## Background

Builders of small machines drive pulleys and lead screws with stepper motors. An ordinary stepper can lose steps unnoticed, and a separate drive takes cabinet space and wiring. These builders need an integrated closed-loop stepper motor: motor, shaft position sensing and drive in one unit that bolts to the machine.

The maker builds small electric motors. Its moulds do not fill deep walls thinner than about 0.65 mm, and final assembly is by hand.

## Goals

- Hold 0.48 N·m at standstill, and give at least 0.15 N·m at 600 rpm on 24 V.
- Turn endlessly both ways, in full steps of 1.8°.
- Resolve shaft position to 0.1° or finer and correct any lag.
- Carry 28 N of side load 20 mm in front of the mounting face, and a 10 N push along the shaft.
- Take pulse, direction and enable signals and return an alarm, isolated from the supply.
- Let the user set the unit by hand, without a computer, and detach all wiring at the unit.
- Let the electronics be exchanged without opening the motor.

## Constraints

- Volume: 20,000 a year.
- Mounting face: NEMA 17, at most 42.3 mm wide, with a 22 mm pilot 2 mm high and four M3 threads on a 31 mm square. Customers' screws enter up to 4.5 mm.
- Shaft: 5 mm, standing out 24 mm, with a flat 15 mm long and 4.5 mm across.
- Room: at most 85 mm behind the mounting face and 75 mm high, wiring plugs included.
- Mass: at most 0.6 kg.
- Supply: 20 to 36 V DC, 25 W rated input.
- Environment: indoors, up to 40 °C, IP20.
- Handling: a person may lean on the top of the unit with 150 N.

**Design reasoning**

## What the shaft and case must bear

The bearings' middles lie 4.5 and 42.5 mm behind the face, a span of 38 mm. The side load acts 24.5 mm ahead of the front one.

- Front bearing: 28 × 62.5 / 38 = 46 N. Rear bearing: 18 N.
- Shaft bending at the front bearing: 28 × 24.5 = 686 N·mm, or 56 MPa in 5 mm.
- Shaft twist there: 480 N·mm, or 20 MPa.
- Output at 600 rpm: 0.15 N·m × 62.8 rad/s = 9.4 W.

The shaft is strong enough: bending and twist together make about 65 MPa. Even doubled at the bearing shoulder's sharp corner, that stays below the yield and fatigue limit of 303 stainless, both above 200 MPa. The hard problems are torque within the length, a very small air gap, and where to put the plugs.

## Fitting motor, drive and plugs into 85 × 75 mm

**1. The electronics form an L over and behind the motor.** The plugs stand 17.8 mm above their board.
- Everything behind the motor: the power board ends at 65.6 mm. A second 1.6 mm board with rear-facing plugs would reach 85 mm before any gap between the boards.
- Everything on top: a power board under the terminals adds about 12 mm with its capacitors, to about 80 mm high.
- The L puts the interface board level on top and the power board upright behind. It ends 75 mm behind the face and 67.8 mm high over the plugs.

**2. The motor body is 48 mm long:** an 8 mm cap, a 31 mm stack and a 9 mm cap. A 40 mm body leaves a 23 mm stack and, in proportion, 0.36 N·m. A 60 mm body with 27 mm of drive behind it is 87 mm long.

## Getting 0.48 N·m without gears

**3. It is a hybrid stepper with 50 rotor teeth.** Two phases and 50 teeth give 200 steps of 1.8°. The stator has eight poles of six teeth. Poles stand 45° apart, which is 6.25 tooth pitches, so neighbours serve alternate phases. Sheets are 0.5 mm M400-50A electrical steel.

**4. Each pole carries 42 turns of 0.315 mm wire.** Four coils in series make 3.2 Ω a phase. At 1.2 A in both phases the loss is 2 × 1.2² × 3.2 = 9.2 W. Nylon (PA6) formers line the slots, 0.95 mm thick at the root and 0.68 mm at the tip. Thinner liners would leave more room for copper, but the mould would not fill them.

**5. The rotor is two identical toothed halves with an axial 24 × 3 mm magnet between them.** Two dowel holes lie a quarter pitch off the teeth. Turning one half over therefore sets it half a pitch on, and one die serves both.

## Keeping a 0.08 mm gap

**6. Bore and rotor are finished after stacking.** The dies leave 0.1 mm. The stack is honed to 26 mm, and the rotor is ground on its own shaft to 25.84 mm.

**7. Each cap centres its bearing from the stator bore.** A 25.99 mm register enters the bore and is turned in one chucking with the 16 mm bearing seat. At the ends of all tolerances, bow and play may use an estimated 0.066 mm of the gap. The first motors must confirm it.

**8. The shaft is 303 stainless steel.** A magnetic shaft would short the magnet between the rotor halves. A 7 mm collar stops each half, pressed on from its own end. Shoulders and 2.4 mm spacers fix the bearings' span, so it does not depend on the sheets.

**9. A wave washer and a picked shim set the preload.** The stack varies by 0.5 mm. At 60 N/mm that alone would shift the preload by 30 N. Shims in 0.1 mm steps hold it at 24 ± 3 N, so a 10 N push does not lift the front bearing off its shoulder. The 625 bearings are rated at about 1.1 kN, against 46 N.

## Reading the shaft in an open case

**10. The encoder is magnetic.** A 1,000-line optical disc gives 0.09°, just enough, but needs a dust-free room that an IP20 case lacks. A 6 mm magnet, 1 mm from an AS5047P sensor, gives 16,384 counts, or 0.022°. A table taken at the 200 full steps corrects sensor and magnet errors.

## Drive, heat and wiring

**11. The power board carries a 65 V, 3 A stepper driver.** That leaves room above the 36 V supply while braking. A chopper holds the bus at 40 V and takes 12 W for a stop or 4 W continuously. The board's bare back presses a silicone pad from 1.5 to 1.15 mm against the finned cover.

**12. Inside, boards plug together.** The encoder and link connectors mate as the boards go onto their posts. Four phase leads have a plug at each end and enough slack to lift one out. Optocouplers isolate the signals. Three screw-terminal plugs take the user's wires, and an eight-way switch stands at the panel.

## A case that opens from behind

**13. Two A380 castings enclose the drive.** A closed box would block the upright board's screws. The L-shaped housing carries the encoder, power and interface boards, and the cover comes off rearward.

**14. Two ribs stiffen the housing's 2 mm rear plate.** Leaning on the nose gives 150 N × 44 mm = 6.6 N·m at the middle of the plate. At the lead window the plate alone has a section modulus of about 20 mm³, or 330 MPa, and would break. The 8 mm ribs raise it to about 79 mm³ and the lever to 45.5 mm, which gives 86 MPa, against a yield near 160 MPa.

## Making

- Caps, housing and cover: die-cast, because 20,000 a year pays for the dies. They need draft and root rounds. Bearing seats and registers are turned.
- Sheets: stamped in progressive dies, with half-sheared pegs that lock each stack.
- Shaft and magnet carrier: turned from bar. The shaft's journals are ground between centres.
- Formers and spacers: moulded.
- Panel: stamped from 5052 aluminium.
- Films and pad: die-cut.
- Boards: FR4; surface-mount parts are reflowed, through-hole pins soldered afterwards.
- Bought: bearings, magnets, washer, shims, screws, connectors, switch and lamps.

## Assembly and service

1. Hone the stack, push in the formers, wind the coils, and solder the coil ends to the junction board.
2. Press the rotor together, grind and wash it, then add spacers and bearings.
3. Join front cap, stator and rotor. Pick the shim, close the rear cap and tighten four M3 tie screws.
4. Magnetise the rotor in the closed motor, so that it goes into the narrow gap unmagnetised. Bond the carrier onto the shaft's tail, then the encoder magnet into it.
5. Screw on the housing and plug the phase leads into the motor. Fit encoder board and power board, plug the leads in from above, and lower the interface board into place.
6. Tape on the panel, slide the cover under it, and drive four screws from behind.
7. Take the encoder table and test.

For service, the cover comes off, the panel is peeled, and the boards lift out in reverse order. The motor stays closed. A new interface board or a disturbed encoder needs a new table.

## Check against the brief

- Holding torque 0.48 N·m: to be tested. A stacking factor 0.01 off moves it by an estimated 9%. The calculated torque has no margin, so a longer stack must be worked out before release; 10 mm of room is left.
- 0.15 N·m at 600 rpm: to be tested; estimated 0.19.
- Endless turning in 1.8° steps: met.
- Position to 0.1°: resolution met, 0.022°. Accuracy to be tested. Lag correction: the controller's program isn't in the model yet and has to be written and tried.
- Side load and push: strength met, 56 MPa in bending and at least 21 N of preload. Rotor clearance under side load to be tested.
- Isolated signals: provided, to be tested.
- Hand setting and detachable wiring: met.
- Electronics exchanged with the motor closed: met.
- NEMA 17 face and shaft: sizes met. Screw depth not shown yet: the tie screws are 39.5 to 39.9 mm long. With the shortest stack their heads seat 44.4 mm behind the face, so the longest end 44.4 − 39.9 = 4.5 mm behind it. That leaves nothing for the tolerances of caps and head seats, which must be set and the screw length matched to them. The usual 40 ± 0.5 mm would reach up to 0.6 mm further forward. With the longest stack and the shortest screws 2.2 mm of full thread hold in the front cap, so the tightening torque has to be tested.
- 85 × 75 mm: met, 75 × 67.8 mm.
- 0.6 kg: met, about 0.5 kg.
- 20 to 36 V supply: the driver bears 65 V; running at 20 V to be tested.
- 25 W input: to be tested. At the estimated torque, 11.9 W of output and 9.2 W of copper loss leave 4 W for the rest.
- 40 °C surroundings: to be tested. The drive lowers its current from 75 °C at the power board and trips at 85 °C. Some 13 W of loss from about 0.02 m² of case at 10 W/m²K means 65 K of warming, past both limits. The heat path into the machine must be worked out, and a mounting plate or a lower continuous current specified.
- IP20: to be tested; plugs and switch are open to dust.
- 150 N on top: met at the tray's nose, about 86 MPa; on the plugs, to be tested.

Known weak spots: there is no brake, so without current only about 0.025 N·m of detent torque remains and a vertical load can fall. The manual must therefore demand a spring-applied brake on every axis of the machine whose load can fall without current, wired to close on an alarm, a withdrawn enable or a cut supply. The enable input is no safety function; an emergency stop must cut the supply.

design.py (build123d, millimetres) builds the pieces and their assembly, and ends with product, the parts list, where each made piece names the folder of its shop programs. Part 1 of 2:

FILE: design.py
"""A NEMA 17 closed-loop hybrid stepper motor with its encoder and drive built on.

The shaft lies along x and leaves the mounting face (x = 0) toward -x. Motor and housing pieces are
built about the shaft as their own z axis, with their y pointing up to the panel.
"""
import functools
import math

from build123d import *


# ---- Frame
FRAME = 42
AXIS_Z = FRAME / 2
HEIGHT = 57.5
CORNER = 4
FRONT_L = 8
REAR_L = 9
PLATE_T = 2
COVER_L = 20

# ---- NEMA 17 face: pilot 22 x 2, four M3 on a 31 square, shaft 5 x 24 with a flat
BOLT_SQUARE = 31
PILOT_D, PILOT_H = 21.98, 2
PILOT_RECESS_D, PILOT_RECESS_H = 17, 1.2
PILOT_HOLE_D, PILOT_HOLE_R, PILOT_HOLE_H = 1.6, 7, 1.2
RELIEF_D, RELIEF_H, MOUNT_SINK_D = 32, 0.3, 3.6
SHAFT_D, SHAFT_OUT = 4.994, 24  # 5, 0 to -0.012
JOURNAL_D, TAIL_D, TAIL_L, RAMP = 5.004, 4.97, 4.5, 0.3  # the journals are 5 k5
JOURNAL_BAND = [-0.003, 0.002]
ROTOR_SEAT_D, COLLAR_D, SEAT_SPARE = 6, 7, 0.1  # two knurled seats, each a little longer than its rotor half
SEAT_LEAD, SEAT_LEAD_L, UNDERCUT_D, UNDERCUT_W = 0.12, 0.45, 5.6, 0.9
CENTRE_D, CENTRE_ANGLE = 1.6, 60
FLAT_L, FLAT_ACROSS, FLAT_ANGLE = 15, 4.5, -45
LEAD_IN = 0.3

# ---- Stator: 8 poles of 6 teeth
SHEET_T, STATOR_SHEETS = 0.5, 62  # the die gauges the strip and adds or drops a sheet: the stack is 31 +0.4 -0.1
STACK_L = SHEET_T * STATOR_SHEETS
STACK_CORNER, STACK_CORNER_R = 6.8, 3
POLES, POLE_TEETH, POLE_W = 8, 6, 4.4
BORE_D, YOKE_AF = 26, 37.6  # the bore is honed to H6 in the stack
GAP_STOCK = 0.1  # what the dies leave on bore and rotor for honing and grinding
SHOE_BACK, SLOT_MOUTH, SLOT_R = 14.6, 1.4, 0.3
GAP_W, STATOR_GAP_DEPTH = 1.04, 0.7
TIE_HOLE = 3.4
LOCK_D, LOCK_H, LOCK_GRIP = 1.5, 0.25, 0.02  # half-sheared pegs that interlock the sheets
STATOR_LOCK = (18.6, 11.6)

# ---- Rotor: 2 x 50 teeth, half a pitch apart, so 200 full steps of 1.8 degrees; ground on its shaft to 0.005 of run-out.
# The caps' registers and bearing seats keep it clear of the honed bore
ROTOR_TEETH, AIR_GAP, ROTOR_GAP_DEPTH = 50, 0.08, 0.8
TOOTH_PITCH = 360 / ROTOR_TEETH
ROTOR_D = BORE_D - 2 * AIR_GAP
ROTOR_BORE, ROTOR_LEAD = ROTOR_SEAT_D - 0.05, 0.2
HALF_SHEETS, ROTOR_LOCK_R = 25, 8.5  # gauged like the stack, to 12.5 +0.1 -0.4
# Two dowel holes for the press tools lie a quarter pitch off the teeth, so the half that is turned over stands half a pitch on
INDEX_D, INDEX_R, INDEX_ANGLE = 2, 9.5, 6.25 * TOOTH_PITCH
RING_D, RING_BORE, RING_T = 24, 7.1, 3
BEARING_D, BEARING_BORE, BEARING_W, INNER_RING_D = 16, 5, 5, 8.5  # 625-ZZ
BALL_TRACK, BALL_D, SHIELD_D = 10.6, 2.8, 13.2
SPACER_D, SPACER_BORE, SPACER_L = 8, 5.2, 2.4  # between a shoulder of the shaft and its bearing
# Preload 24 N at 60 N/mm. Pressed flat (36 N) the washer stands at 1,520 MPa and springs back; the rotor then clears the rear cap by 0.1 or more
WAVE_D, WAVE_BORE, WAVE_T, WAVE_FREE, WAVE_FITTED = 15.7, 11.5, 0.2, 0.8, 0.4
# The shim is picked for each motor, 0.1 to 1.1 in steps of 0.1, by the rear bearing's height over the stack: 21 to 27 N of preload
SHIM_D, SHIM_BORE, SHIM_T = 15.9, 10, 0.3  # DIN 988, 10 x 16

# ---- Windings: four poles in series, 3.2 ohms and 8.2 mH a phase; 1.2 A in both phases holds 0.48 N m
TURNS = 42  # of 0.315 wire, which fill 68% of the coil's section
LINER_WALL = 0.95  # at the root, and 0.68 at the tip: the mould fills no thinner wall
LINER_PLAY, LINER_L, LINER_DRAFT, LINER_R = 0.06, 15.3, 0.5, 0.4
FORMER_BORE, FORMER_PLATE, FORMER_H, RIM_DRAFT = 28.4, 0.8, 3.5, 2
PILLAR_R, PILLAR_ANGLES, PILLAR_D, PILLAR_H = 18.3, (22.5, 67.5, 112.5, 157.5), 2.1, 4.7  # the junction board stands 1.2 off the coils
PEG_D, PEG_H = 1.2, 0.7
COIL_IN, COIL_OUT, COIL_BUILD = 15.58, 17.78, 2.7
JUNCTION_T, JUNCTION_AF, JUNCTION_BORE, JUNCTION_SPAN = 0.8, 36.8, 28.2, 154
PEG_HOLE, LEAD_HOLE, LEAD_PITCH, LEAD_TAIL = 1.4, 0.8, 2, 0.7  # the motor socket's pins are cropped to 0.7 under the board
TAIL_R, TAIL_ANGLES = 16.3, (22.5, 59, 112.5, 149)  # pads of the coil ends
WIRE_D, WIRE_BEND, LINK_RADII = 0.35, 1.1, (16, 16.6)  # over its enamel; the links of phases A and B
PATCH_W, PATCH_H, PATCH_R = 10, 4, 0.5  # film on the coil head under the socket's pins
FILM_T, FILM_AF, FILM_BORE, FILM_GAP = 0.25, 34.2, 28.6, 12

# ---- End caps
STOCK = 0.4
CAP_DRAFT, POCKET_DRAFT, ROOT_R = 1.2, 3, 0.6
POCKET_AF, CAP_FLOOR = 38.2, 2.4
TIE_BOSS_D, TIE_BOSS_TOP, TIE_BOSS_PLAY = 8.4, 4.4, 0.35
BOSS_D, REGISTER_D, REGISTER_H, REGISTER_RELIEF = 27.3, 25.99, 1, 0.3
SEAT_D, SHAFT_HOLE = 16.01, 11  # 16 H7
SEAT_BAND, REGISTER_POSITION = [-0.01, 0.008], 0.02
SPIGOT_D, SPIGOT_H = 13.95, 1.6
TIE_L, TIE_SINK_D, TIE_SINK = 39.9, 6, 3.5  # the screws are 39.9 +0 -0.4: with the shortest stack they end 4.5 behind the face
NOTCH_W, NOTCH_H, NOTCH_Y, NOTCH_FROM, NOTCH_DRAFT = 11.6, 5.3, 16.2, 4.9, 2  # the motor socket passes
HOUSING_SCREW_R, HOUSING_SCREW_L, HOUSING_TAP = 10.5, 6, 5

# ---- Places along the shaft
STACK_X = FRONT_L
REAR_X = STACK_X + STACK_L
MOTOR_L = REAR_X + REAR_L
SEAM_X = MOTOR_L + PLATE_T
HALF_L = HALF_SHEETS * SHEET_T
ROTOR_X = STACK_X + (STACK_L - 2 * HALF_L - RING_T) / 2
ROTOR_END = ROTOR_X + 2 * HALF_L + RING_T
COLLAR_X = ROTOR_X + HALF_L
FRONT_SHOULDER, REAR_SHOULDER = ROTOR_X - SEAT_SPARE, ROTOR_END + SEAT_SPARE
FRONT_BEARING_X = FRONT_SHOULDER - SPACER_L - BEARING_W
REAR_BEARING_X = REAR_SHOULDER + SPACER_L
CARRIER_X = REAR_BEARING_X + BEARING_W
FRONT_SEAT = FRONT_BEARING_X
REAR_SEAT = MOTOR_L - CARRIER_X - WAVE_FITTED - SHIM_T
SHAFT_L = SHAFT_OUT + CARRIER_X + TAIL_L
JUNCTION_X = REAR_X + PILLAR_H

# ---- Encoder: a diametral magnet 1 mm before an AS5047P, whose absolute angle (16,384 counts a turn) is read by SPI.
# A table, taken at the 200 full steps in the final test and kept in the controller, removes the sensor's and the magnet's error
CARRIER_D, CARRIER_L, CARRIER_BORE, CARRIER_EDGE = 8, 7.5, 5, 0.2
MAGNET_D, MAGNET_T, MAGNET_SEAT = 6, 2.5, 6.05
ENCODER_POST_X, ENCODER_POST_H = 9.5, 4.6
ENCODER_W, ENCODER_TOP, ENCODER_BOTTOM = 24.6, 11, -5

# ---- Drive housing
TOP = HEIGHT - AXIS_Z
BOX_FRONT, BOX_UNDER, BOX_R, BOX_DRAFT = 4.5, 42.6 - AXIS_Z, 5, 0.6
BOX_L = SEAM_X - BOX_FRONT
WALL, TRAY_WALL, INNER_DRAFT, POST_DRAFT = 2, 2.5, 2, 2
TRAY_FLOOR = BOX_UNDER + 2.2
HOUSING_BORE, WINDOW_W, WINDOW_H = 14, 12.4, 5.6
LIP_T, LIP_H, LIP_L, LIP_PLAY = 1.9, 1.5, 16, 0.15
RIB_H, RIB_FROM, WEB_TOP, WEB_L, WEB_W, UPPER_WEB_L = 8, -9, 26.8, 7, 2.3, 2.2
LUG_H, LUG_L = 6, 11
COVER_SCREW_X, COVER_SCREW_Y, COVER_SINK_D, COVER_SINK = 15.3, 15.3, 4.9, 0.8
LOWER_SCREW_X, COVER_SCREW_L = 14.5, 10
POST_D, POST_H, SMALL_POST_D = 6, 14, 5
POWER_POST_X = 15.3
TRAY_POST_X, TRAY_POST_Y = (11.5, 37.5), 14.3
COVER_TAP, BOARD_TAP, BOARD_SCREW_L = 6, 4.2, 5
M2_CLEAR, M25_CLEAR = 2.2, 2.9

# ---- Finned cover
COVER_DRAFT, ROOM_DRAFT, ROOM_R, BACK_WALL, ROOF = 1, 1.6, 1.5, 2.2, 2.5
SEAM_LINE = 0.2  # a rebate along the outer edge; inside it the rim bears on the housing
BOSS_GAP = 0.3  # the bosses stop short of the power board
COVER_RECESS, ROOF_LEAD, ROOF_LEAD_L, NOTCH_PLAY = 1, 0.45, 2, 0.5  # it slides on under the panel
FIN_H, FIN_T, FIN_DRAFT, CROWN_R, FIN_CORNER_R, FIN_TOP_R, FIN_ROOT_R = 5, 2.1, 3, 68, 2, 4.5, 0.5
UPRIGHT_PITCH, UPRIGHT_SLOTS = 4, 7
LEVEL_PITCH = 5.1
UPPER_FINS, UPPER_FIRST = 4, 56.5 - AXIS_Z
LOWER_FINS, LOWER_FIRST = 5, 29.7 - AXIS_Z
PAD_W, PAD_H, PAD_R, PAD_Y, PAD_T, PAD_FITTED = 23, 10, 1, -0.5, 1.5, 1.15

# ---- Panel
PANEL_T, PANEL_W, PANEL_FROM, PANEL_TO, PANEL_R = 0.8, 39.4, 5.7, 68.4, 4
PANEL_PLAY, WINDOW_PLAY, WINDOW_R = 0.1, 0.25, 0.3

# ---- Boards
BOARD_T = 1.6
BOARD_Z = 50  # top of the interface board
INTERFACE_FROM, INTERFACE_TO, INTERFACE_W, INTERFACE_R = 7.8, 65.5, 35, 3
INTERFACE_WAIST_X, INTERFACE_WAIST_W = 47.3, 33  # between the housing's ribs
POWER_W, POWER_TOP, POWER_CORNER, POWER_HOLE = 36.4, 23.8, 2.2, 2.9
TRAY_POST_TOP = BOARD_Z - BOARD_T - AXIS_Z
POWER_X = SEAM_X + POST_H
ENCODER_X = SEAM_X + ENCODER_POST_H
# Board-to-board connectors of 2 mm pitch, which mate as the boards go onto their posts
LINK_PITCH, LINK_PIN, LINK_HOLE, LINK_TAIL = 2, 0.5, 0.8, 2.6
LINK_WAYS, LINK_ACROSS, LINK_Y = 8, 8.2, 20.4  # two rows
LINK_SOCKET_H, LINK_BODY_Y, LINK_BODY_T, LINK_MATING = 2.8, 2.5, 1.5, 2.8
LINK_X = POWER_X - LINK_PITCH
FEEDBACK_WAYS, FEEDBACK_AT, FEEDBACK_BODY, FEEDBACK_MATING, FEEDBACK_SOCKET_H = 3, (5, 7.6), 2, 4, 4.6  # two rows
# JST PH: width, length along the way in, height. The phase socket faces up in a finger notch in the power board's top edge
SIDE_SOCKET, TOP_SOCKET, PLUG_NOSE, PLUG_HEAD = (11.9, 6, 5.5), (9.9, 6, 4.5), (8.8, 4.8, 3.4), (9.8, 2, 4.5)
TOP_SOCKET_PINS, PLUG_KEY_W = 0.55, 2.2
PHASE_ACROSS, PHASE_MOUTH_Y, FINGER_NOTCH_W, FINGER_NOTCH_Y = -6.2, 15, 11.2, 15.7
LEAD_D, LEAD_BEND, LEAD_BOW = 1.1, 3.4, 20.8
MOTOR_MOUTH_X = JUNCTION_X + JUNCTION_T + TOP_SOCKET[1]

# ---- Pluggable screw terminals, 3.5 mm pitch (15EDG): ways, x and y of the pin row, turn
PITCH = 3.5
SIGNAL, SERIAL, SUPPLY = (7, 21.9, -2.3, 0), (4, 44.35, 8.5, 180), (2, 44.35, -8.1, 180)
HEADER_BACK, HEADER_FRONT, HEADER_H, HEADER_ENDS, PIN_HOLE = -4.25, 3, 9.2, 1.4, 1.2
PLUG_BACK, PLUG_FRONT, PLUG_TOP = -5, 6.1, 17.8
FLANGED_BODY, FLANGED_L, FLANGE_W, FLANGE_TOP, FLANGE_SCREW_Y, FLANGE_FLOOR = 8, 17.3, 6, 15.4, 6.05, 1

# ---- DIP switch and lamps
DIP_X, DIP_W, DIP_L, DIP_H, DIP_WAYS, DIP_PITCH = 56.2, 7.8, 11.8, 2.4, 8, 1.27
DIP_LEG_L, DIP_LEG_W, DIP_LEG_T = 1, 0.4, 0.15
# The low surface-mount switch reaches the panel on a board of its own, which stands on two pin strips
RISER_H, RISER_WAYS, RISER_X, RISER_Y, RISER_TAIL = 4, 5, 55, 7.4, 2
SWITCH_FROM, SWITCH_TO, SWITCH_W = 49.7, 62.1, 17.4
DIP_Z = BOARD_Z + RISER_H + BOARD_T
SLIDER_L, SLIDER_W, SLIDER_TRAVEL, SLIDER_SINK = 1.4, 0.8, 1.4, 0.8
LAMP_X, LAMP_Y, LAMP_LIFT, LAMP_PITCH, LAMP_HOLE = (18.4, 23.6), 14.6, 2.6, 2.54, 0.9

UP = (Align.CENTER, Align.CENTER, Align.MIN)
DOWN = (Align.CENTER, Align.CENTER, Align.MAX)


def slope(degrees):
    return math.tan(math.radians(degrees))


def polar(radius, degrees):
    return radius * math.cos(math.radians(degrees)), radius * math.sin(math.radians(degrees))


def turned(point, degrees):
    c, s = polar(1, degrees)
    return point[0] * c - point[1] * s, point[0] * s + point[1] * c


def corners(x, y):
    return [(x, y), (-x, y), (-x, -y), (x, -y)]


def row(count, pitch):
    return [(k - (count - 1) / 2) * pitch for k in range(count)]


def square_outline(width, corner):
    half = width / 2
    return [turned(p, a) for a in (0, 90, 180, 270) for p in ((half, half - corner), (half - corner, half))]


def octagon(across):
    return [polar(across / 2 / math.cos(math.pi / 8), 22.5 + 45 * k) for k in range(8)]


TIE_POINTS = corners(BOLT_SQUARE / 2, BOLT_SQUARE / 2)
STATOR_LOCKS = [turned(STATOR_LOCK, a) for a in (0, 90, 180, 270)]
ROTOR_LOCKS = [polar(ROTOR_LOCK_R, a) for a in (0, 90, 180, 270)]
POLE_ANGLES = [k * 360 / POLES for k in range(POLES)]
SLOT_ANGLES = [a + 180 / POLES for a in POLE_ANGLES]
STATOR_GAPS = [a + b for a in POLE_ANGLES for b in row(POLE_TEETH - 1, TOOTH_PITCH)]
ROTOR_GAPS = [k * TOOTH_PITCH for k in range(ROTOR_TEETH)]
INDEX_POINTS = [polar(INDEX_R, INDEX_ANGLE + a) for a in (0, 180)]
PILLAR_POINTS = [polar(PILLAR_R, a) for a in PILLAR_ANGLES]
PEG_POINTS = [PILLAR_POINTS[0], PILLAR_POINTS[-1]]
PILOT_HOLES = [(0, -PILOT_HOLE_R), (0, PILOT_HOLE_R)]
LEAD_POINTS = [(x, NOTCH_Y + TOP_SOCKET_PINS) for x in row(4, LEAD_PITCH)]
TAIL_POINTS = [polar(TAIL_R, a) for a in TAIL_ANGLES]
HOUSING_SCREWS = [polar(HOUSING_SCREW_R, 45 + 90 * k) for k in range(4)]
COVER_SCREWS = corners(COVER_SCREW_X, COVER_SCREW_Y)[:2] + corners(LOWER_SCREW_X, COVER_SCREW_Y)[2:]
ENCODER_POSTS = [(-ENCODER_POST_X, 0), (ENCODER_POST_X, 0)]
POWER_POSTS = [(-POWER_POST_X, 0), (POWER_POST_X, 0)]
TRAY_POSTS = [(x, side * TRAY_POST_Y) for x in TRAY_POST_X for side in (-1, 1)]


def edges_at(builder, axis, position):
    """The edges that lie flat at that position along the axis."""
    k = (Axis.X, Axis.Y, Axis.Z).index(axis)
    return [e for e in builder.edges() if all(abs(tuple(e @ t)[k] - position) < 1e-3 for t in (0, 0.4, 1))]


def cone(bottom_d, height, draft, mode=Mode.ADD):
    """A boss or a core pin that narrows upward by its draft."""
    Cone(bottom_d / 2, bottom_d / 2 - height * slope(draft), height, align=UP, mode=mode)


def post(bottom_d, height, draft):
    """A drafted post with a round at its root."""
    foot = bottom_d / 2
    with BuildPart(mode=Mode.PRIVATE) as part:
        with BuildSketch(Plane.XZ) as section:
            Polygon((0, -0.5), (foot + ROOT_R, -0.5), (foot + ROOT_R, 0), (foot, 0), (foot - height * slope(draft), height), (0, height), align=None)
            fillet(section.vertices().sort_by_distance((foot, 0, 0))[0], ROOT_R - 0.05)
        revolve(axis=Axis.Z)
    return part.part


def hollow(sketch, depth, draft, radius=ROOT_R):
    """What the die's steel takes out along the sketch's normal: drafted, and rounded at its floor."""
    with BuildPart(mode=Mode.PRIVATE) as steel:
        extrude(sketch, depth, taper=draft)
        fillet(steel.faces().sort_by(Axis((0, 0, 0), sketch.faces()[0].normal_at()))[-1].edges(), radius)
    return steel.part


# ---------------------------------------------------------------- stator
def slot_outline(inset=0.0):
    """One winding slot, its middle along +x, with all its walls moved in by inset."""
    c, s = polar(1, 180 / POLES)
    side, back = POLE_W / 2 + inset, YOKE_AF / 2 - inset
    root = (SHOE_BACK + inset - side * s) / c
    low = [turned(p, -180 / POLES) for p in ((root, side), (back, side))]
    return [*low, (back / c, 0), *[(x, -y) for x, y in low[::-1]]]


def rounded_slot(inset, radius):
    with BuildSketch(mode=Mode.PRIVATE) as slot:
        Polygon(*slot_outline(inset), align=None)
        fillet(slot.vertices(), radius)
    return slot.sketch


def gap_ends(radius, depth, way):
    """The two centres of the round-ended slot that parts two teeth; way is 1 outward, -1 inward."""
    return radius + way * (depth - GAP_W / 2), radius - way * 0.2


def tooth_gaps(angles, ends):
    with BuildSketch(mode=Mode.PRIVATE) as gaps:
        for angle in angles:
            with Locations(Rot(Z=angle) * Pos(sum(ends) / 2, 0)):
                SlotCenterToCenter(abs(ends[1] - ends[0]), GAP_W)
    return gaps.sketch


@functools.cache
def stator_outline():
    winding_room = rounded_slot(0, SLOT_R)
    with BuildSketch(mode=Mode.PRIVATE) as slot:
        add(winding_room)
        with Locations((BORE_D / 2 + 0.5, 0)):
            Rectangle(3, SLOT_MOUTH)
    gaps = tooth_gaps(STATOR_GAPS, gap_ends(BORE_D / 2, STATOR_GAP_DEPTH, 1))
    with BuildSketch(mode=Mode.PRIVATE) as sheet:
        Polygon(*square_outline(FRAME, STACK_CORNER), align=None)
        fillet(sheet.vertices(), STACK_CORNER_R)
        Circle(BORE_D / 2, mode=Mode.SUBTRACT)
        with PolarLocations(0, POLES, SLOT_ANGLES[0]):
            add(slot.sketch, mode=Mode.SUBTRACT)
        add(gaps, mode=Mode.SUBTRACT)
        with Locations(*TIE_POINTS):
            Circle(TIE_HOLE / 2, mode=Mode.SUBTRACT)
    return sheet.sketch


@functools.cache
def rotor_outline():
    gaps = tooth_gaps(ROTOR_GAPS, gap_ends(ROTOR_D / 2, ROTOR_GAP_DEPTH, -1))
    with BuildSketch(mode=Mode.PRIVATE) as sheet:
        Circle(ROTOR_D / 2)
        add(gaps, mode=Mode.SUBTRACT)
        Circle(ROTOR_BORE / 2, mode=Mode.SUBTRACT)
        with Locations(*INDEX_POINTS):
            Circle(INDEX_D / 2, mode=Mode.SUBTRACT)
    return sheet.sketch


def lamination(outline, locks, last):
    """Each sheet's pegs are pressed into the pits of the next; the last of a stack has holes instead."""
    with BuildPart() as sheet:
        extrude(outline, SHEET_T)
        with Locations(*locks):
            Cylinder(LOCK_D / 2, SHEET_T if last else LOCK_H, align=UP, mode=Mode.SUBTRACT)
            if not last:
                with Locations((0, 0, SHEET_T)):
                    Cylinder((LOCK_D + LOCK_GRIP) / 2, LOCK_H, align=UP)
    return sheet.part


def make_stator_sheet():
    return lamination(stator_outline(), STATOR_LOCKS, last=False)


def make_stator_end_sheet():
    return lamination(stator_outline(), STATOR_LOCKS, last=True)


def make_rotor_sheet():
    return lamination(rotor_outline(), ROTOR_LOCKS, last=False)


def rotor_rim():
    """(radius, z) of an end sheet's ground rim, with the chamfer that leads the rotor into the bore."""
    return [(ROTOR_D / 2, 0), (ROTOR_D / 2, SHEET_T - ROTOR_LEAD), (ROTOR_D / 2 - ROTOR_LEAD, SHEET_T)]


def make_rotor_end_sheet():
    blank = lamination(rotor_outline(), ROTOR_LOCKS, last=True)
    with BuildPart() as sheet:
        add(blank)
        with BuildSketch(Plane.XZ):
            with Locations((ROTOR_D / 2, SHEET_T)):
                RegularPolygon(ROTOR_LEAD, 4)
        revolve(axis=Axis.Z, mode=Mode.SUBTRACT)
    return sheet.part


def make_coil_former():
    """Lies on the stack's end (z = 0) and lines the eight slots to their middle."""
    inside, thinning = LINER_PLAY + LINER_WALL, LINER_L * slope(LINER_DRAFT)
    pocket_from, pocket_to = turned(slot_outline(inside)[0], 180 / POLES)[0], YOKE_AF / 2 - inside
    window, tip = rounded_slot(inside, LINER_R), Pos(Z=-LINER_L)
    outer_walls = [rounded_slot(LINER_PLAY, LINER_R), tip * rounded_slot(LINER_PLAY + thinning, LINER_R)]
    inner_walls = [window, tip * rounded_slot(inside - thinning, LINER_R)]
    with BuildPart() as liner:
        loft(outer_walls, ruled=True)
        loft(inner_walls, ruled=True, mode=Mode.SUBTRACT)
        with BuildSketch(Plane.XY.offset(-LINER_L)):
            with Locations((SHOE_BACK, 0)):
                Rectangle(4, SLOT_MOUTH + 2 * thinning)
        extrude(amount=LINER_L, taper=LINER_DRAFT, mode=Mode.SUBTRACT)
    with BuildPart() as former:
        with BuildSketch():
            Polygon(*octagon(YOKE_AF - 2 * LINER_PLAY), align=None)
        extrude(amount=FORMER_H, taper=RIM_DRAFT)
        with BuildSketch():
            Circle(FORMER_BORE / 2)
            with PolarLocations(0, POLES, SLOT_ANGLES[0]):
                add(window)
            with PolarLocations(SHOE_BACK, POLES, SLOT_ANGLES[0]):
                Rectangle(4, SLOT_MOUTH)
            with Locations(*PILLAR_POINTS):
                Circle(PILLAR_D / 2, mode=Mode.SUBTRACT)
        extrude(amount=FORMER_H, mode=Mode.SUBTRACT)
        # beds for the coil heads, between the rim and the lips
        with BuildSketch(Plane.XY.offset(FORMER_PLATE)):
            with PolarLocations((pocket_from + pocket_to) / 2, POLES):
                Rectangle(pocket_to - pocket_from, 2 * POLE_W)
        extrude(amount=FORMER_H, mode=Mode.SUBTRACT)
        # four pillars carry the junction board, two of them beside its socket; the outer two have pegs
        with Locations(*[(*p, FORMER_H) for p in PILLAR_POINTS]):
            Cylinder(PILLAR_D / 2, PILLAR_H - FORMER_H, align=UP)
        with Locations(*[(*p, PILLAR_H) for p in PEG_POINTS]):
            Cylinder(PEG_D / 2, PEG_H, align=UP)
        with PolarLocations(0, POLES, SLOT_ANGLES[0]):
            add(liner.part)
    return former.part


def make_coil():
    """On the pole that points along +x; z = 0 is the middle of the stack."""
    width, length = POLE_W + 2 * (LINER_PLAY + LINER_WALL), STACK_L + 2 * FORMER_PLATE
    with BuildPart() as coil:
        with BuildSketch(Plane.YZ.offset(COIL_IN)):
            RectangleRounded(width + 2 * COIL_BUILD, length + 2 * COIL_BUILD, COIL_BUILD + 0.4)
        extrude(amount=COIL_OUT - COIL_IN)
        Box(FRAME, width, length, mode=Mode.SUBTRACT)
        fillet(coil.edges().filter_by(Plane.YZ), LINER_R + 0.05)
    return coil.part


@functools.cache
def junction_outline():
    with BuildSketch(mode=Mode.PRIVATE) as outline:
        Polygon(*octagon(JUNCTION_AF), align=None)
        Polygon((0, 0), *[polar(FRAME, 90 + a * JUNCTION_SPAN / 2) for a in (-1, 0, 1)], align=None, mode=Mode.INTERSECT)
        Circle(JUNCTION_BORE / 2, mode=Mode.SUBTRACT)
        with Locations(*TIE_POINTS[:2]):
            Circle(TIE_BOSS_D / 2 + TIE_BOSS_PLAY, mode=Mode.SUBTRACT)
    return outline.sketch


def bare_board(outline, thickness, holes):
    """holes: (diameter, points) for screws and leads."""
    with BuildPart() as board:
        extrude(outline, thickness, dir=(0, 0, 1))
        for diameter, points in holes:
            with Locations(*points):
                Cylinder(diameter / 2, thickness, align=UP, mode=Mode.SUBTRACT)
    return board.part


def make_junction_board():
    return bare_board(junction_outline(), JUNCTION_T, [(PEG_HOLE, PEG_POINTS), (LEAD_HOLE, LEAD_POINTS + TAIL_POINTS)])


def make_insulating_ring():
    with BuildPart() as ring:
        with BuildSketch():
            Polygon(*octagon(FILM_AF), align=None)
            Circle(FILM_BORE / 2, mode=Mode.SUBTRACT)
            with Locations((0, NOTCH_Y)):
                Rectangle(FILM_GAP, 2 * NOTCH_H, mode=Mode.SUBTRACT)
        extrude(amount=FILM_T)
    return ring.part


def make_head_film():
    with BuildPart() as film:
        with BuildSketch():
            RectangleRounded(PATCH_W, PATCH_H, PATCH_R)
        extrude(amount=FILM_T)
    return film.part


# ---------------------------------------------------------------- end caps
def cap_casting(length, seat, spigot_d, spigot_h):
    """What both caps share as cast. z = 0 is the outer face, z = length the face on the stack."""
    top, boss_top = length + STOCK, length + REGISTER_H + STOCK
    with BuildSketch(Plane.XY.offset(boss_top).reverse()) as mouth_of_seat:
        Circle(SEAT_D / 2 - 0.75 * STOCK)
    seat_pin = hollow(mouth_of_seat.sketch, boss_top - seat - STOCK, POCKET_DRAFT)
    with BuildPart() as cap:
        with BuildSketch(Plane.XY.offset(top)):
            Polygon(*square_outline(FRAME, CORNER), align=None)
        extrude(amount=-top - STOCK, taper=CAP_DRAFT)
        with BuildSketch(Plane.XY.offset(top)) as pocket:
            Polygon(*octagon(POCKET_AF), align=None)
            fillet(pocket.vertices(), 1.5)
        extrude(amount=CAP_FLOOR - top, taper=POCKET_DRAFT, mode=Mode.SUBTRACT)
        with Locations((0, 0, CAP_FLOOR)):
            cone(BOSS_D, boss_top - CAP_FLOOR, POCKET_DRAFT)
        fillet(edges_at(cap, Axis.Z, CAP_FLOOR), ROOT_R)
        with Locations(Plane.XY.reverse()):
            cone(spigot_d + 2.5 * STOCK, spigot_h + STOCK, POCKET_DRAFT)
        add(seat_pin, mode=Mode.SUBTRACT)
        with Locations(Plane.XY.offset(seat + STOCK).reverse()):
            cone(SHAFT_HOLE - 1.5 * STOCK, seat + spigot_h + 2 * STOCK, POCKET_DRAFT, Mode.SUBTRACT)
    return cap.part


def turned_cap(length, seat, spigot_d, spigot_h):
    """The room within which a cap is left after turning: faces, spigot, register and bearing seat."""
    end, c = length + REGISTER_H, LEAD_IN
    hole, bore, spigot, register = SHAFT_HOLE / 2, SEAT_D / 2, spigot_d / 2, REGISTER_D / 2
    with BuildPart(mode=Mode.PRIVATE) as room:
        with BuildSketch(Plane.XZ):
            Polygon((hole, -spigot_h), (spigot - c, -spigot_h), (spigot, c - spigot_h), (spigot, 0), (FRAME, 0), (FRAME, length),
                    (register + 2, length), (register + 1, length - REGISTER_RELIEF), (register, length - REGISTER_RELIEF),
                    (register, end - c), (register - c, end), (bore + c, end), (bore, end - c), (bore, seat), (hole, seat), align=None)
        revolve(axis=Axis.Z)
    return room.part


@functools.cache
def front_cap_casting():
    blank = cap_casting(FRONT_L, FRONT_SEAT, PILOT_D, PILOT_H)
    with BuildPart() as cap:
        add(blank)
        with Locations((0, 0, -PILOT_H - STOCK)):
            cone(PILOT_RECESS_D, PILOT_RECESS_H + STOCK, 2 * POCKET_DRAFT, Mode.SUBTRACT)
        # a shallow relief round the pilot, so that the face bears round its edge
        with BuildSketch(Plane.XZ):
            inner, outer = PILOT_D / 2 + 1.5 * STOCK, RELIEF_D / 2
            Polygon((inner, -STOCK), (outer, -STOCK), (outer - 0.2, RELIEF_H), (inner + 0.2, RELIEF_H), align=None)
        revolve(axis=Axis.Z, mode=Mode.SUBTRACT)
    return cap.part


def make_front_cap():
    casting, room = front_cap_casting(), turned_cap(FRONT_L, FRONT_SEAT, PILOT_D, PILOT_H)
    with BuildPart() as cap:
        add(casting)
        add(room, mode=Mode.INTERSECT)
        # M3 through: the customer's screws have 4.5 from the front, the tie screws the rest
        with Locations(*[Pos(*p) * Rot(X=180) for p in TIE_POINTS]):
            CounterSinkHole(3 / 2, MOUNT_SINK_D / 2, FRONT_L, 90)
        with Locations(*[(*p, PILOT_RECESS_H - PILOT_H) for p in PILOT_HOLES]):
            Cylinder(PILOT_HOLE_D / 2, PILOT_HOLE_H, align=UP, mode=Mode.SUBTRACT)
    return cap.part


@functools.cache
def rear_cap_casting():
    blank = cap_casting(REAR_L, REAR_SEAT, SPIGOT_D, SPIGOT_H)
    tie_boss = post(TIE_BOSS_D, TIE_BOSS_TOP - CAP_FLOOR, POCKET_DRAFT)
    with BuildPart() as cap:
        add(blank)
        # bosses in the pocket's corners cover the tie screws' counterbores
        with Locations(*[(*p, CAP_FLOOR) for p in TIE_POINTS]):
            add(tie_boss)
        with Locations(*[(*p, -STOCK) for p in TIE_POINTS]):
            cone(TIE_SINK_D + 2 * (TIE_SINK + STOCK) * slope(POCKET_DRAFT), TIE_SINK + STOCK, POCKET_DRAFT, Mode.SUBTRACT)
        with BuildSketch(Plane.XY.offset(NOTCH_FROM)):
            with Locations((0, NOTCH_Y)):
                RectangleRounded(NOTCH_W, NOTCH_H, 1)
        extrude(amount=-NOTCH_FROM - STOCK, taper=NOTCH_DRAFT, mode=Mode.SUBTRACT)
    return cap.part


def tapped(size, pitch, depth):
    """A blind thread at the current places, going down, with its drill 3 pitches deeper."""
    drill = size - pitch
    Cylinder(size / 2, depth, align=DOWN, mode=Mode.SUBTRACT)
    Cylinder(drill / 2, depth + 3 * pitch, align=DOWN, mode=Mode.SUBTRACT)


def make_rear_cap():
    casting, room = rear_cap_casting(), turned_cap(REAR_L, REAR_SEAT, SPIGOT_D, SPIGOT_H)
    with BuildPart() as cap:
        add(casting)
        add(room, mode=Mode.INTERSECT)
        with Locations(*TIE_POINTS):
            Hole(TIE_HOLE / 2)
        with Locations(*[Pos(*p) * Rot(X=180) for p in HOUSING_SCREWS]):
            tapped(2.5, 0.45, HOUSING_TAP)
    return cap.part


# ---------------------------------------------------------------- rotor
def shaft_journals():
    """(radius, z) from the output end, of the two ground ends. Each steps up toward the rotor, so that nothing is pressed over another's seat."""
    front = [(SHAFT_D, -SHAFT_OUT, FRONT_BEARING_X - 2 * RAMP), (JOURNAL_D, FRONT_BEARING_X - RAMP, FRONT_SHOULDER)]
    rear = [(JOURNAL_D, REAR_SHOULDER, CARRIER_X), (TAIL_D, CARRIER_X + RAMP, CARRIER_X + TAIL_L)]
    return [[(diameter / 2, x + SHAFT_OUT) for diameter, *ends in steps for x in ends] for steps in (front, rear)]


def rotor_seat(shoulder, collar):
    """(radius, z) from a bearing's shoulder to the collar: lead-in, knurled seat and undercut."""
    way, seat = math.copysign(1, collar - shoulder), ROTOR_SEAT_D / 2
    points = [(seat - SEAT_LEAD, shoulder), (seat, shoulder + way * SEAT_LEAD_L), (seat, collar - way * UNDERCUT_W),
              (UNDERCUT_D / 2, collar - way * UNDERCUT_W), (UNDERCUT_D / 2, collar), (COLLAR_D / 2, collar)]
    return [(radius, x + SHAFT_OUT) for radius, x in points]


CENTRE_L = CENTRE_D / 2 / slope(CENTRE_ANGLE / 2)


def make_shaft():
    """z = 0 is the output end; the flat faces +x. Each rotor half is pressed from its own end onto the collar; the shoulders fix the bearings' span."""
    front, rear = shaft_journals()
    seats = rotor_seat(FRONT_SHOULDER, COLLAR_X) + rotor_seat(REAR_SHOULDER, COLLAR_X + RING_T)[::-1]
    with BuildPart() as shaft:
        with BuildSketch(Plane.XZ):
            Polygon((0, 0), *front, *seats, *rear, (0, SHAFT_L), align=None)
        revolve(axis=Axis.Z)
        chamfer(edges_at(shaft, Axis.Z, 0) + edges_at(shaft, Axis.Z, SHAFT_L), LEAD_IN)
        with Locations(Plane.XY, Plane.XY.offset(SHAFT_L).reverse()):
            Cone(CENTRE_D / 2, 0, CENTRE_L, align=UP, mode=Mode.SUBTRACT)
        with Locations((FLAT_ACROSS - SHAFT_D / 2, 0, 0)):
            Box(SHAFT_D, SHAFT_D, FLAT_L, align=(Align.MIN, Align.CENTER, Align.MIN), mode=Mode.SUBTRACT)
    return shaft.part


def ring(outer, bore, length, edge=0.0):
    with BuildPart() as part:
        Cylinder(outer / 2, length, align=UP)
        if edge:
            chamfer(part.edges().filter_by(GeomType.CIRCLE), edge)
        Hole(bore / 2)
    return part.part


def make_rotor_magnet():
    return ring(RING_D, RING_BORE, RING_T, 0.2)


def make_spacer():
    return ring(SPACER_D, SPACER_BORE, SPACER_L)


def make_shim():
    return ring(SHIM_D, SHIM_BORE, SHIM_T)


def make_inner_ring():
    blank = ring(INNER_RING_D, BEARING_BORE, BEARING_W)
    with BuildPart() as inner:
        add(blank)
        with Locations((0, 0, BEARING_W / 2)):
            Torus(BALL_TRACK / 2, BALL_D / 2 + 0.01, mode=Mode.SUBTRACT)
    return inner.part


def make_outer_ring():
    """With its balls and its two sunk shields."""
    blank = ring(BEARING_D, INNER_RING_D + 0.4, BEARING_W, LEAD_IN)
    with BuildPart() as outer:
        add(blank)
        with Locations((0, 0, 0), (0, 0, BEARING_W)):
            Cylinder(SHIELD_D / 2, 0.4, mode=Mode.SUBTRACT)
        with Locations((0, 0, BEARING_W / 2)):
            Torus(BALL_TRACK / 2, BALL_D / 2)
    return outer.part


def make_wave_washer():
    """Three waves, as fitted. It lies flat before the rotor can reach the rear cap."""
    rise = WAVE_FITTED - WAVE_T

    def rim(diameter):
        return Edge.make_spline([Vector(*polar(diameter / 2, a), rise * (1 - math.cos(math.radians(3 * a))) / 2) for a in range(0, 360, 10)], periodic=True)

    with BuildPart() as washer:
        add(Solid.extrude(Face.make_surface_from_curves(rim(WAVE_BORE), rim(WAVE_D)), (0, 0, WAVE_T)))
    return washer.part


def make_magnet_carrier():
    """Bonded on the shaft's tail, against the rear bearing's inner ring (z = 0)."""
    blank = ring(CARRIER_D, CARRIER_BORE, CARRIER_L, CARRIER_EDGE)
    with BuildPart() as carrier:
        add(blank)
        Cone(CARRIER_BORE / 2 + LEAD_IN, CARRIER_BORE / 2, LEAD_IN, align=UP, mode=Mode.SUBTRACT)
        with Locations((0, 0, CARRIER_L)):
            Cylinder(MAGNET_SEAT / 2, MAGNET_T, align=DOWN, mode=Mode.SUBTRACT)
    return carrier.part


def make_encoder_magnet():
    with BuildPart() as magnet:
        Cylinder(MAGNET_D / 2, MAGNET_T, align=UP)
        chamfer(magnet.edges().filter_by(GeomType.CIRCLE), 0.15)
    return magnet.part


# ---------------------------------------------------------------- drive housing and cover (z = 0 is their seam)
def level(y):
    """A level sketch plane that looks down; its x and y are the piece's x and z."""
    return Plane.XZ.offset(-y)


def panel_recess(depth):
    with BuildPart(mode=Mode.PRIVATE) as recess:
        with BuildSketch(level(TOP)):
            with Locations((0, (PANEL_FROM + PANEL_TO) / 2 - SEAM_X)):
                RectangleRounded(PANEL_W + 3 * PANEL_PLAY, PANEL_TO - PANEL_FROM + 3 * PANEL_PLAY, PANEL_R + PANEL_PLAY)
        extrude(amount=depth, taper=POCKET_DRAFT)
    return recess.part


def drive_outline(width, top):
    half = width / 2
    corner = CORNER - (FRAME - width) / 2 * (2 - math.sqrt(2))
    return [(half, top), (-half, top), (-half, corner - half), (corner - half, -half), (half - corner, -half), (half, corner - half)]


RIB_X = FRAME / 2 - WALL - LIP_PLAY - LIP_T / 2


def side_rib():
    """Runs up the plate at +x and on into the tray's wall. Its top carries the panel's tail, and a lug behind that the cover's roof."""
    inner, lug_top = RIB_X - WEB_W / 2, TOP - ROOF - LIP_PLAY
    with BuildPart(mode=Mode.PRIVATE) as rib:
        with BuildSketch(level(WEB_TOP)):
            with Locations((inner + WEB_W / 2, 0)):
                Rectangle(WEB_W, 2 * UPPER_WEB_L)
        extrude(amount=WEB_TOP - TOP, taper=INNER_DRAFT / 2)
        split(bisect_by=Plane.XY, keep=Keep.BOTTOM)
        with BuildSketch(level(WEB_TOP)):
            with Locations((RIB_X, -WEB_L / 2)):
                Rectangle(WEB_W, WEB_L)
        extrude(amount=WEB_TOP - TRAY_FLOOR + 0.6)
        with BuildSketch():
            with Locations((RIB_X, (RIB_FROM + TOP) / 2)):
                RectangleRounded(LIP_T, TOP - RIB_FROM, 0.5)
        extrude(amount=RIB_H, taper=ROOM_DRAFT)
        with BuildSketch() as lug:
            with Locations((RIB_X, lug_top - LUG_H / 2)):
                Rectangle(LIP_T, LUG_H)
            *others, corner = lug.vertices().sort_by(Axis((0, 0, 0), (1, 1, 0)))
            fillet(others, 0.45)
            fillet(lug.vertices().sort_by_distance(corner)[0], ROOM_R - LIP_PLAY)
        extrude(amount=LUG_L, taper=ROOM_DRAFT)
    return rib.part


@functools.cache
def housing_casting():
    """An upright plate behind the motor, and a tray, open above and behind, that reaches forward over it."""
    half, nose = FRAME / 2, FRAME / 2 - BOX_L * slope(BOX_DRAFT)
    recess, rib = panel_recess(PANEL_T), side_rib()
    with BuildSketch(level(TOP)) as tray:
        RectangleRounded(FRAME - 2 * TRAY_WALL, 2 * (BOX_L - TRAY_WALL), BOX_R - WALL)
    room = hollow(tray.sketch, TOP - TRAY_FLOOR, INNER_DRAFT)
    tray_post = post(SMALL_POST_D, TRAY_POST_TOP - TRAY_FLOOR, POCKET_DRAFT)
    upright_posts = [(COVER_SCREWS, post(POST_D, POST_H, POST_DRAFT)), (POWER_POSTS, post(SMALL_POST_D, POST_H, POST_DRAFT))]
    with BuildPart() as housing:
        with BuildSketch(level(TOP)) as plan:
            Polygon((-half, 0), (-nose, -BOX_L), (nose, -BOX_L), (half, 0), align=None)
            fillet(plan.vertices().group_by(Axis.Y)[0], BOX_R)
        extrude(amount=TOP + half)
        with BuildSketch(Plane.YZ) as motor_room:
            Polygon((BOX_UNDER, -PLATE_T), (-FRAME, -PLATE_T), (-FRAME, -BOX_L - 1), (BOX_UNDER + (BOX_L - 1) * slope(BOX_DRAFT), -BOX_L - 1), align=None)
            fillet(motor_room.vertices().sort_by_distance((BOX_UNDER, -PLATE_T, 0))[0], ROOT_R)
        extrude(amount=FRAME, both=True, mode=Mode.SUBTRACT)
        with BuildSketch():
            Polygon(*drive_outline(FRAME, TOP + 1), align=None)
        extrude(amount=-BOX_L - 1, taper=BOX_DRAFT / 2, mode=Mode.INTERSECT)
        # the tray, its two ribs, the panel's seat and the posts of the interface board
        add(room, mode=Mode.SUBTRACT)
        add([rib, rib.mirror(Plane.YZ)])
        add(recess, mode=Mode.SUBTRACT)
        with Locations(*[Pos(y, TRAY_FLOOR, x - SEAM_X) * Rot(X=-90) for x, y in TRAY_POSTS]):
            add(tray_post)
        # posts for the cover, the power board and the encoder board
        for points, shape in upright_posts:
            with Locations(*points):
                add(shape)
        with Locations(*ENCODER_POSTS):
            cone(SMALL_POST_D - 0.5, ENCODER_POST_H, POCKET_DRAFT)
        # with the ribs and their lugs, a lip below locates the cover
        with BuildSketch():
            with Locations((0, -RIB_X)):
                RectangleRounded(LIP_L, LIP_T, 0.6)
        extrude(amount=LIP_H, taper=2 * POCKET_DRAFT)
        # the way of the phase leads, and the bore for the motor's spigot
        with BuildSketch():
            with Locations((0, NOTCH_Y)):
                RectangleRounded(WINDOW_W, WINDOW_H, 1.2)
            Circle(HOUSING_BORE / 2 - STOCK)
        extrude(amount=-PLATE_T, taper=POCKET_DRAFT, mode=Mode.SUBTRACT)
    return housing.part


def make_drive_housing():
    casting = housing_casting()
    with BuildPart() as housing:
        add(casting)
        with Locations(Plane.XY.offset(-PLATE_T).reverse()):
            CounterSinkHole(HOUSING_BORE / 2, HOUSING_BORE / 2 + LEAD_IN, 2 * PLATE_T, 90)
        with Locations(*HOUSING_SCREWS):
            Cylinder(M25_CLEAR / 2, PLATE_T, align=DOWN, mode=Mode.SUBTRACT)
        with Locations(*[(*p, POST_H) for p in COVER_SCREWS]):
            tapped(2.5, 0.45, COVER_TAP)
        with Locations(*[(*p, POST_H) for p in POWER_POSTS], *[(*p, ENCODER_POST_H) for p in ENCODER_POSTS]):
            tapped(2, 0.4, BOARD_TAP)
        with Locations(*[Pos(y, TRAY_POST_TOP, x - SEAM_X) * Rot(X=-90) for x, y in TRAY_POSTS]):
            Cylinder(2 / 2, TRAY_POST_TOP - BOX_UNDER, align=DOWN, mode=Mode.SUBTRACT)
    return housing.part


def fin_gaps():
    """(x0, x1, y0, y1) of each gap at the fins' root: upright ones in the middle, level ones round the
    corners, and a wide one at each screw."""
    t, far = FIN_T / 2, FRAME
    gaps = [(x - UPRIGHT_PITCH / 2 + t, x + UPRIGHT_PITCH / 2 - t, -far, far) for x in row(UPRIGHT_SLOTS, UPRIGHT_PITCH)]
    edge = UPRIGHT_SLOTS * UPRIGHT_PITCH / 2
    upper = [UPPER_FIRST - k * LEVEL_PITCH for k in range(UPPER_FINS)]
    lower = [LOWER_FIRST - k * LEVEL_PITCH for k in range(LOWER_FINS)]
    side = [(edge + t, far, b + t, a - t) for fins in (upper, lower) for a, b in zip(fins, fins[1:])]
    side += [(edge - UPRIGHT_PITCH / 2, far, lower[0] + t, upper[-1] - t), (edge - UPRIGHT_PITCH / 2, far, -far, lower[-1] - t)]
    return gaps + side + [(-x1, -x0, y0, y1) for x0, x1, y0, y1 in side]


def roof_cuts():
    """Open toward the seam, so that the cover slides on: a notch for the switch board, a slot for each rib, and a lead-in under the panel."""
    with BuildPart(mode=Mode.PRIVATE) as cuts:
        with BuildSketch(level(TOP)):
            RectangleRounded(SWITCH_W + 2 * NOTCH_PLAY, 2 * (SWITCH_TO + NOTCH_PLAY - SEAM_X), 1)
            with Locations((-RIB_X, 0), (RIB_X, 0)):
                RectangleRounded(LIP_T + 2 * NOTCH_PLAY, 2 * (RIB_H + NOTCH_PLAY), 0.6)
        extrude(amount=ROOF + ROOM_R + 0.3, taper=POCKET_DRAFT)
        with BuildSketch(Plane.YZ):
            seat = TOP - COVER_RECESS
            Polygon((seat - ROOF_LEAD, 0), (TOP, 0), (TOP, ROOF_LEAD_L), (seat, ROOF_LEAD_L), align=None)
        extrude(amount=RIB_X, both=True)
    return cuts.part

@functools.cache
def cover_casting():
    tip, floor, board = COVER_L + FIN_H, COVER_L - BACK_WALL, POST_H + BOARD_T
    side = FRAME / 2 - COVER_L * slope(COVER_DRAFT)
    spread = (FIN_H + 1) * slope(FIN_DRAFT)
    recess, cuts = panel_recess(COVER_RECESS), roof_cuts()
    gaps = []
    for x0, x1, y0, y1 in fin_gaps():
        with BuildSketch(Plane((0, 0, tip + 1), x_dir=(1, 0, 0), z_dir=(0, 0, -1))) as gap:
            with Locations(((x0 + x1) / 2, -(y0 + y1) / 2)):
                RectangleRounded(x1 - x0 + 2 * spread, y1 - y0 + 2 * spread, 1)
        gaps.append(hollow(gap.sketch, FIN_H + 1, FIN_DRAFT, FIN_ROOT_R))
    with BuildSketch() as inside:
        Polygon(*drive_outline(FRAME - 2 * WALL, TOP - ROOF), align=None)
        fillet(inside.vertices(), ROOM_R)
    room = hollow(inside.sketch, floor, ROOM_DRAFT)
    with BuildPart() as cover:
        with BuildSketch():
            Polygon(*drive_outline(FRAME, TOP + 2), align=None)
        extrude(amount=tip, taper=COVER_DRAFT)
        # the back is crowned, with round corners
        with BuildSketch(level(TOP)) as plan:
            rim = side - FIN_H * slope(FIN_DRAFT)
            crown = tip - CROWN_R + math.sqrt(CROWN_R**2 - rim**2)
            with BuildLine():
                Polyline((rim - 0.1, crown), (side, COVER_L - 0.5), (FRAME, COVER_L - 0.5), (FRAME, 0), (-FRAME, 0), (-FRAME, COVER_L - 0.5), (-side, COVER_L - 0.5), (0.1 - rim, crown))
                ThreePointArc((0.1 - rim, crown), (0, tip - 0.01), (rim - 0.1, crown))
            make_face()
            fillet(plan.vertices().group_by(Axis.Y)[-1], FIN_CORNER_R)
        extrude(amount=HEIGHT + 1, dir=(0, -1, 0), mode=Mode.INTERSECT)
        for gap in gaps:
            add(gap, mode=Mode.SUBTRACT)
        # the upright fins curve over the top edge
        with BuildSketch(Plane.YZ):
            with Locations((TOP, tip)):
                Rectangle(2 * FIN_TOP_R, 2 * FIN_TOP_R)
            with Locations((TOP - FIN_TOP_R, tip - FIN_TOP_R)):
                Circle(FIN_TOP_R, mode=Mode.SUBTRACT)
        extrude(amount=FRAME, both=True, mode=Mode.SUBTRACT)
        with Locations(*[Pos(*p, COVER_L) * Rot(X=180) for p in COVER_SCREWS]):
            cone(COVER_SINK_D, COVER_SINK, 2 * POCKET_DRAFT, Mode.SUBTRACT)
        # the room, with bosses for the screws and a pedestal for the thermal pad
        add(room, mode=Mode.SUBTRACT)
        with Locations(*[Pos(*p, floor) * Rot(X=180) for p in COVER_SCREWS]):
            cone(POST_D - 0.4, floor - board - BOSS_GAP, 2 * POCKET_DRAFT)
        with BuildSketch(Plane.XY.offset(floor)):
            with Locations((0, PAD_Y)):
                RectangleRounded(PAD_W + 1, PAD_H + 1, 1.5)
        extrude(amount=board + PAD_FITTED - floor, taper=2 * POCKET_DRAFT)
        add(recess, mode=Mode.SUBTRACT)
        add(cuts, mode=Mode.SUBTRACT)
        with BuildSketch():
            Rectangle(3 * FRAME, 3 * FRAME)
            Polygon(*drive_outline(FRAME - 2 * SEAM_LINE, TOP - SEAM_LINE), align=None, mode=Mode.SUBTRACT)
        extrude(amount=SEAM_LINE, mode=Mode.SUBTRACT)
    return cover.part


def make_finned_cover():
    casting = cover_casting()
    with BuildPart() as cover:
        add(casting)
        with Locations(*[(*p, POST_H) for p in COVER_SCREWS]):
            Cylinder(M25_CLEAR / 2, COVER_L - POST_H, align=UP, mode=Mode.SUBTRACT)
    return cover.part


def make_thermal_pad():
    with BuildPart() as pad:
        with BuildSketch():
            RectangleRounded(PAD_W, PAD_H, PAD_R)
        extrude(amount=PAD_T)
    return pad.part


def header_box(terminal):
    """(x0, x1, y0, y1) of a terminal's header on the interface board."""
    ways, x, y, turn = terminal
    half = (FLANGED_L if terminal == SUPPLY else ways * PITCH + HEADER_ENDS) / 2
    ends = sorted(x + turned((reach, 0), turn)[0] for reach in (HEADER_BACK, HEADER_FRONT))
    return *ends, y - half, y + half


def panel_windows():
    """The corners of the three windows; the serial and supply headers share one."""
    serial, supply, p = header_box(SERIAL), header_box(SUPPLY), WINDOW_PLAY
    boxes = [header_box(SIGNAL), (*serial[:2], supply[2], serial[3]), (DIP_X - DIP_W / 2, DIP_X + DIP_W / 2, -DIP_L / 2, DIP_L / 2)]
    return [[(x0 - p, y0 - p), (x1 + p, y0 - p), (x1 + p, y1 + p), (x0 - p, y1 + p)] for x0, x1, y0, y1 in boxes]


LAMP_POINTS = [(x, LAMP_Y) for x in LAMP_X]
LAMP_WINDOW = 3 + 2 * PANEL_PLAY


def make_top_panel():
    """x and y are the product's."""
    with BuildPart() as panel:
        with BuildSketch():
            with Locations(((PANEL_FROM + PANEL_TO) / 2, 0)):
                RectangleRounded(PANEL_TO - PANEL_FROM, PANEL_W, PANEL_R)
            for (x0, y0), _, (x1, y1), _ in panel_windows():
                with Locations(((x0 + x1) / 2, (y0 + y1) / 2)):
                    RectangleRounded(x1 - x0, y1 - y0, WINDOW_R, mode=Mode.SUBTRACT)
            with Locations(*LAMP_POINTS):
                Circle(LAMP_WINDOW / 2, mode=Mode.SUBTRACT)
        extrude(amount=PANEL_T)
    return panel.part


# ---------------------------------------------------------------- boards
def terminal_pins(terminal):
    ways, x, y, _ = terminal
    return [(x, y + offset) for offset in row(ways, PITCH)]


def pin_grid(ways, rows=2, at=(0, 0)):
    """The pins of a 2 mm connector in the order of their numbers: across the rows first, then along x."""
    return [(at[0] + x, at[1] + y) for x in row(ways, LINK_PITCH) for y in row(rows, LINK_PITCH)]


LINK_PINS = pin_grid(LINK_WAYS, at=(LINK_ACROSS, LINK_Y))
LINK_SOCKET_PINS = [(LINK_X + y, -x) for x, y in pin_grid(LINK_WAYS, at=(LINK_ACROSS, 0))]
FEEDBACK_PINS = pin_grid(FEEDBACK_WAYS, at=FEEDBACK_AT)
RISER_POINTS = [(RISER_X, -RISER_Y), (RISER_X, RISER_Y)]
RISER_PINS = [pin_grid(RISER_WAYS, 1, at) for at in RISER_POINTS]


@functools.cache
def interface_outline():
    wide, waist = INTERFACE_W / 2, INTERFACE_WAIST_W / 2
    side = [(INTERFACE_FROM, wide), (INTERFACE_WAIST_X - wide + waist, wide), (INTERFACE_WAIST_X, waist), (INTERFACE_TO, waist)]
    with BuildSketch(mode=Mode.PRIVATE) as outline:
        Polygon(*[(x, -y) for x, y in side], *side[::-1], align=None)
        fillet(outline.vertices().group_by(Axis.X)[0], INTERFACE_R)
        fillet(outline.vertices().group_by(Axis.X)[-1], INTERFACE_R / 3)
    return outline.sketch


@functools.cache
def switch_outline():
    with BuildSketch(mode=Mode.PRIVATE) as outline:
        with Locations(((SWITCH_FROM + SWITCH_TO) / 2, 0)):
            RectangleRounded(SWITCH_TO - SWITCH_FROM, SWITCH_W, 1)
    return outline.sketch


@functools.cache
def power_outline():
    half, c = POWER_W / 2, POWER_CORNER
    left, right = PHASE_ACROSS - FINGER_NOTCH_W / 2, PHASE_ACROSS + FINGER_NOTCH_W / 2
    with BuildSketch(mode=Mode.PRIVATE) as outline:
        Polygon((half, POWER_TOP), (right, POWER_TOP), (right, FINGER_NOTCH_Y), (left, FINGER_NOTCH_Y), (left, half + 0.5), (-half, half + 0.5),
                (-half, c - half), (c - half, -half), (half - c, -half), (half, c - half), align=None)
        fillet(outline.vertices().filter_by_position(Axis.Y, FINGER_NOTCH_Y - 1, POWER_TOP + 1), 1)
    return outline.sketch


@functools.cache
def encoder_outline():
    with BuildSketch(mode=Mode.PRIVATE) as outline:
        with Locations((0, (ENCODER_TOP + ENCODER_BOTTOM) / 2)):
            RectangleRounded(ENCODER_W, ENCODER_TOP - ENCODER_BOTTOM, 2)
    return outline.sketch


def make_interface_board():
    """x and y are the product's."""
    return bare_board(interface_outline(), BOARD_T, [
        (M2_CLEAR, TRAY_POSTS),
        (PIN_HOLE, [p for terminal in (SIGNAL, SERIAL, SUPPLY) for p in terminal_pins(terminal)]),
        (LINK_HOLE, LINK_SOCKET_PINS + RISER_PINS[0] + RISER_PINS[1]),
        (LAMP_HOLE, [(x + offset, y) for x, y in LAMP_POINTS for offset in row(2, LAMP_PITCH)])])


def make_switch_board():
    """x and y are the product's."""
    return bare_board(switch_outline(), BOARD_T, [(LINK_HOLE, RISER_PINS[0] + RISER_PINS[1])])


def make_power_board():
    """Its parts face the motor; its bare back lies on the thermal pad."""
    return bare_board(power_outline(), BOARD_T, [(POWER_HOLE, COVER_SCREWS), (M2_CLEAR, POWER_POSTS), (LINK_HOLE, LINK_PINS + FEEDBACK_PINS)])


def make_encoder_board():
    return bare_board(encoder_outline(), BOARD_T, [(M2_CLEAR, ENCODER_POSTS), (LINK_HOLE, FEEDBACK_PINS)])


# ---------------------------------------------------------------- bought connectors and switch (z = 0 is the board's top)
def block(x0, x1, width, z0, z1, mode=Mode.ADD):
    with Locations(((x0 + x1) / 2, 0, z0)):
        Box(x1 - x0, width, z1 - z0, align=UP, mode=mode)


NOSE_BACK, NOSE_FRONT, NOSE_TIP, CONTACT = -3.3, 2.2, 2.6, 0.8


def make_header(ways, flanged=False):
    length = FLANGED_BODY if flanged else ways * PITCH + HEADER_ENDS
    with BuildPart() as header:
        block(HEADER_BACK, HEADER_FRONT, length, 0, HEADER_H)
        if flanged:
            block(HEADER_FRONT - FLANGE_W - 0.1, HEADER_FRONT, FLANGED_L, 0, HEADER_H)
            with Locations(*[(0, y, HEADER_H) for y in (-FLANGE_SCREW_Y, FLANGE_SCREW_Y)]):
                Cylinder(2 / 2, 6, align=DOWN, mode=Mode.SUBTRACT)
        block(NOSE_BACK - 0.05, NOSE_FRONT + 0.05, ways * PITCH - 0.3, NOSE_TIP - 0.2, HEADER_H, Mode.SUBTRACT)
        with Locations(*[(0, y, -3.4) for y in row(ways, PITCH)]):
            Box(CONTACT, CONTACT, HEADER_H + 2.4, align=UP)
    return header.part
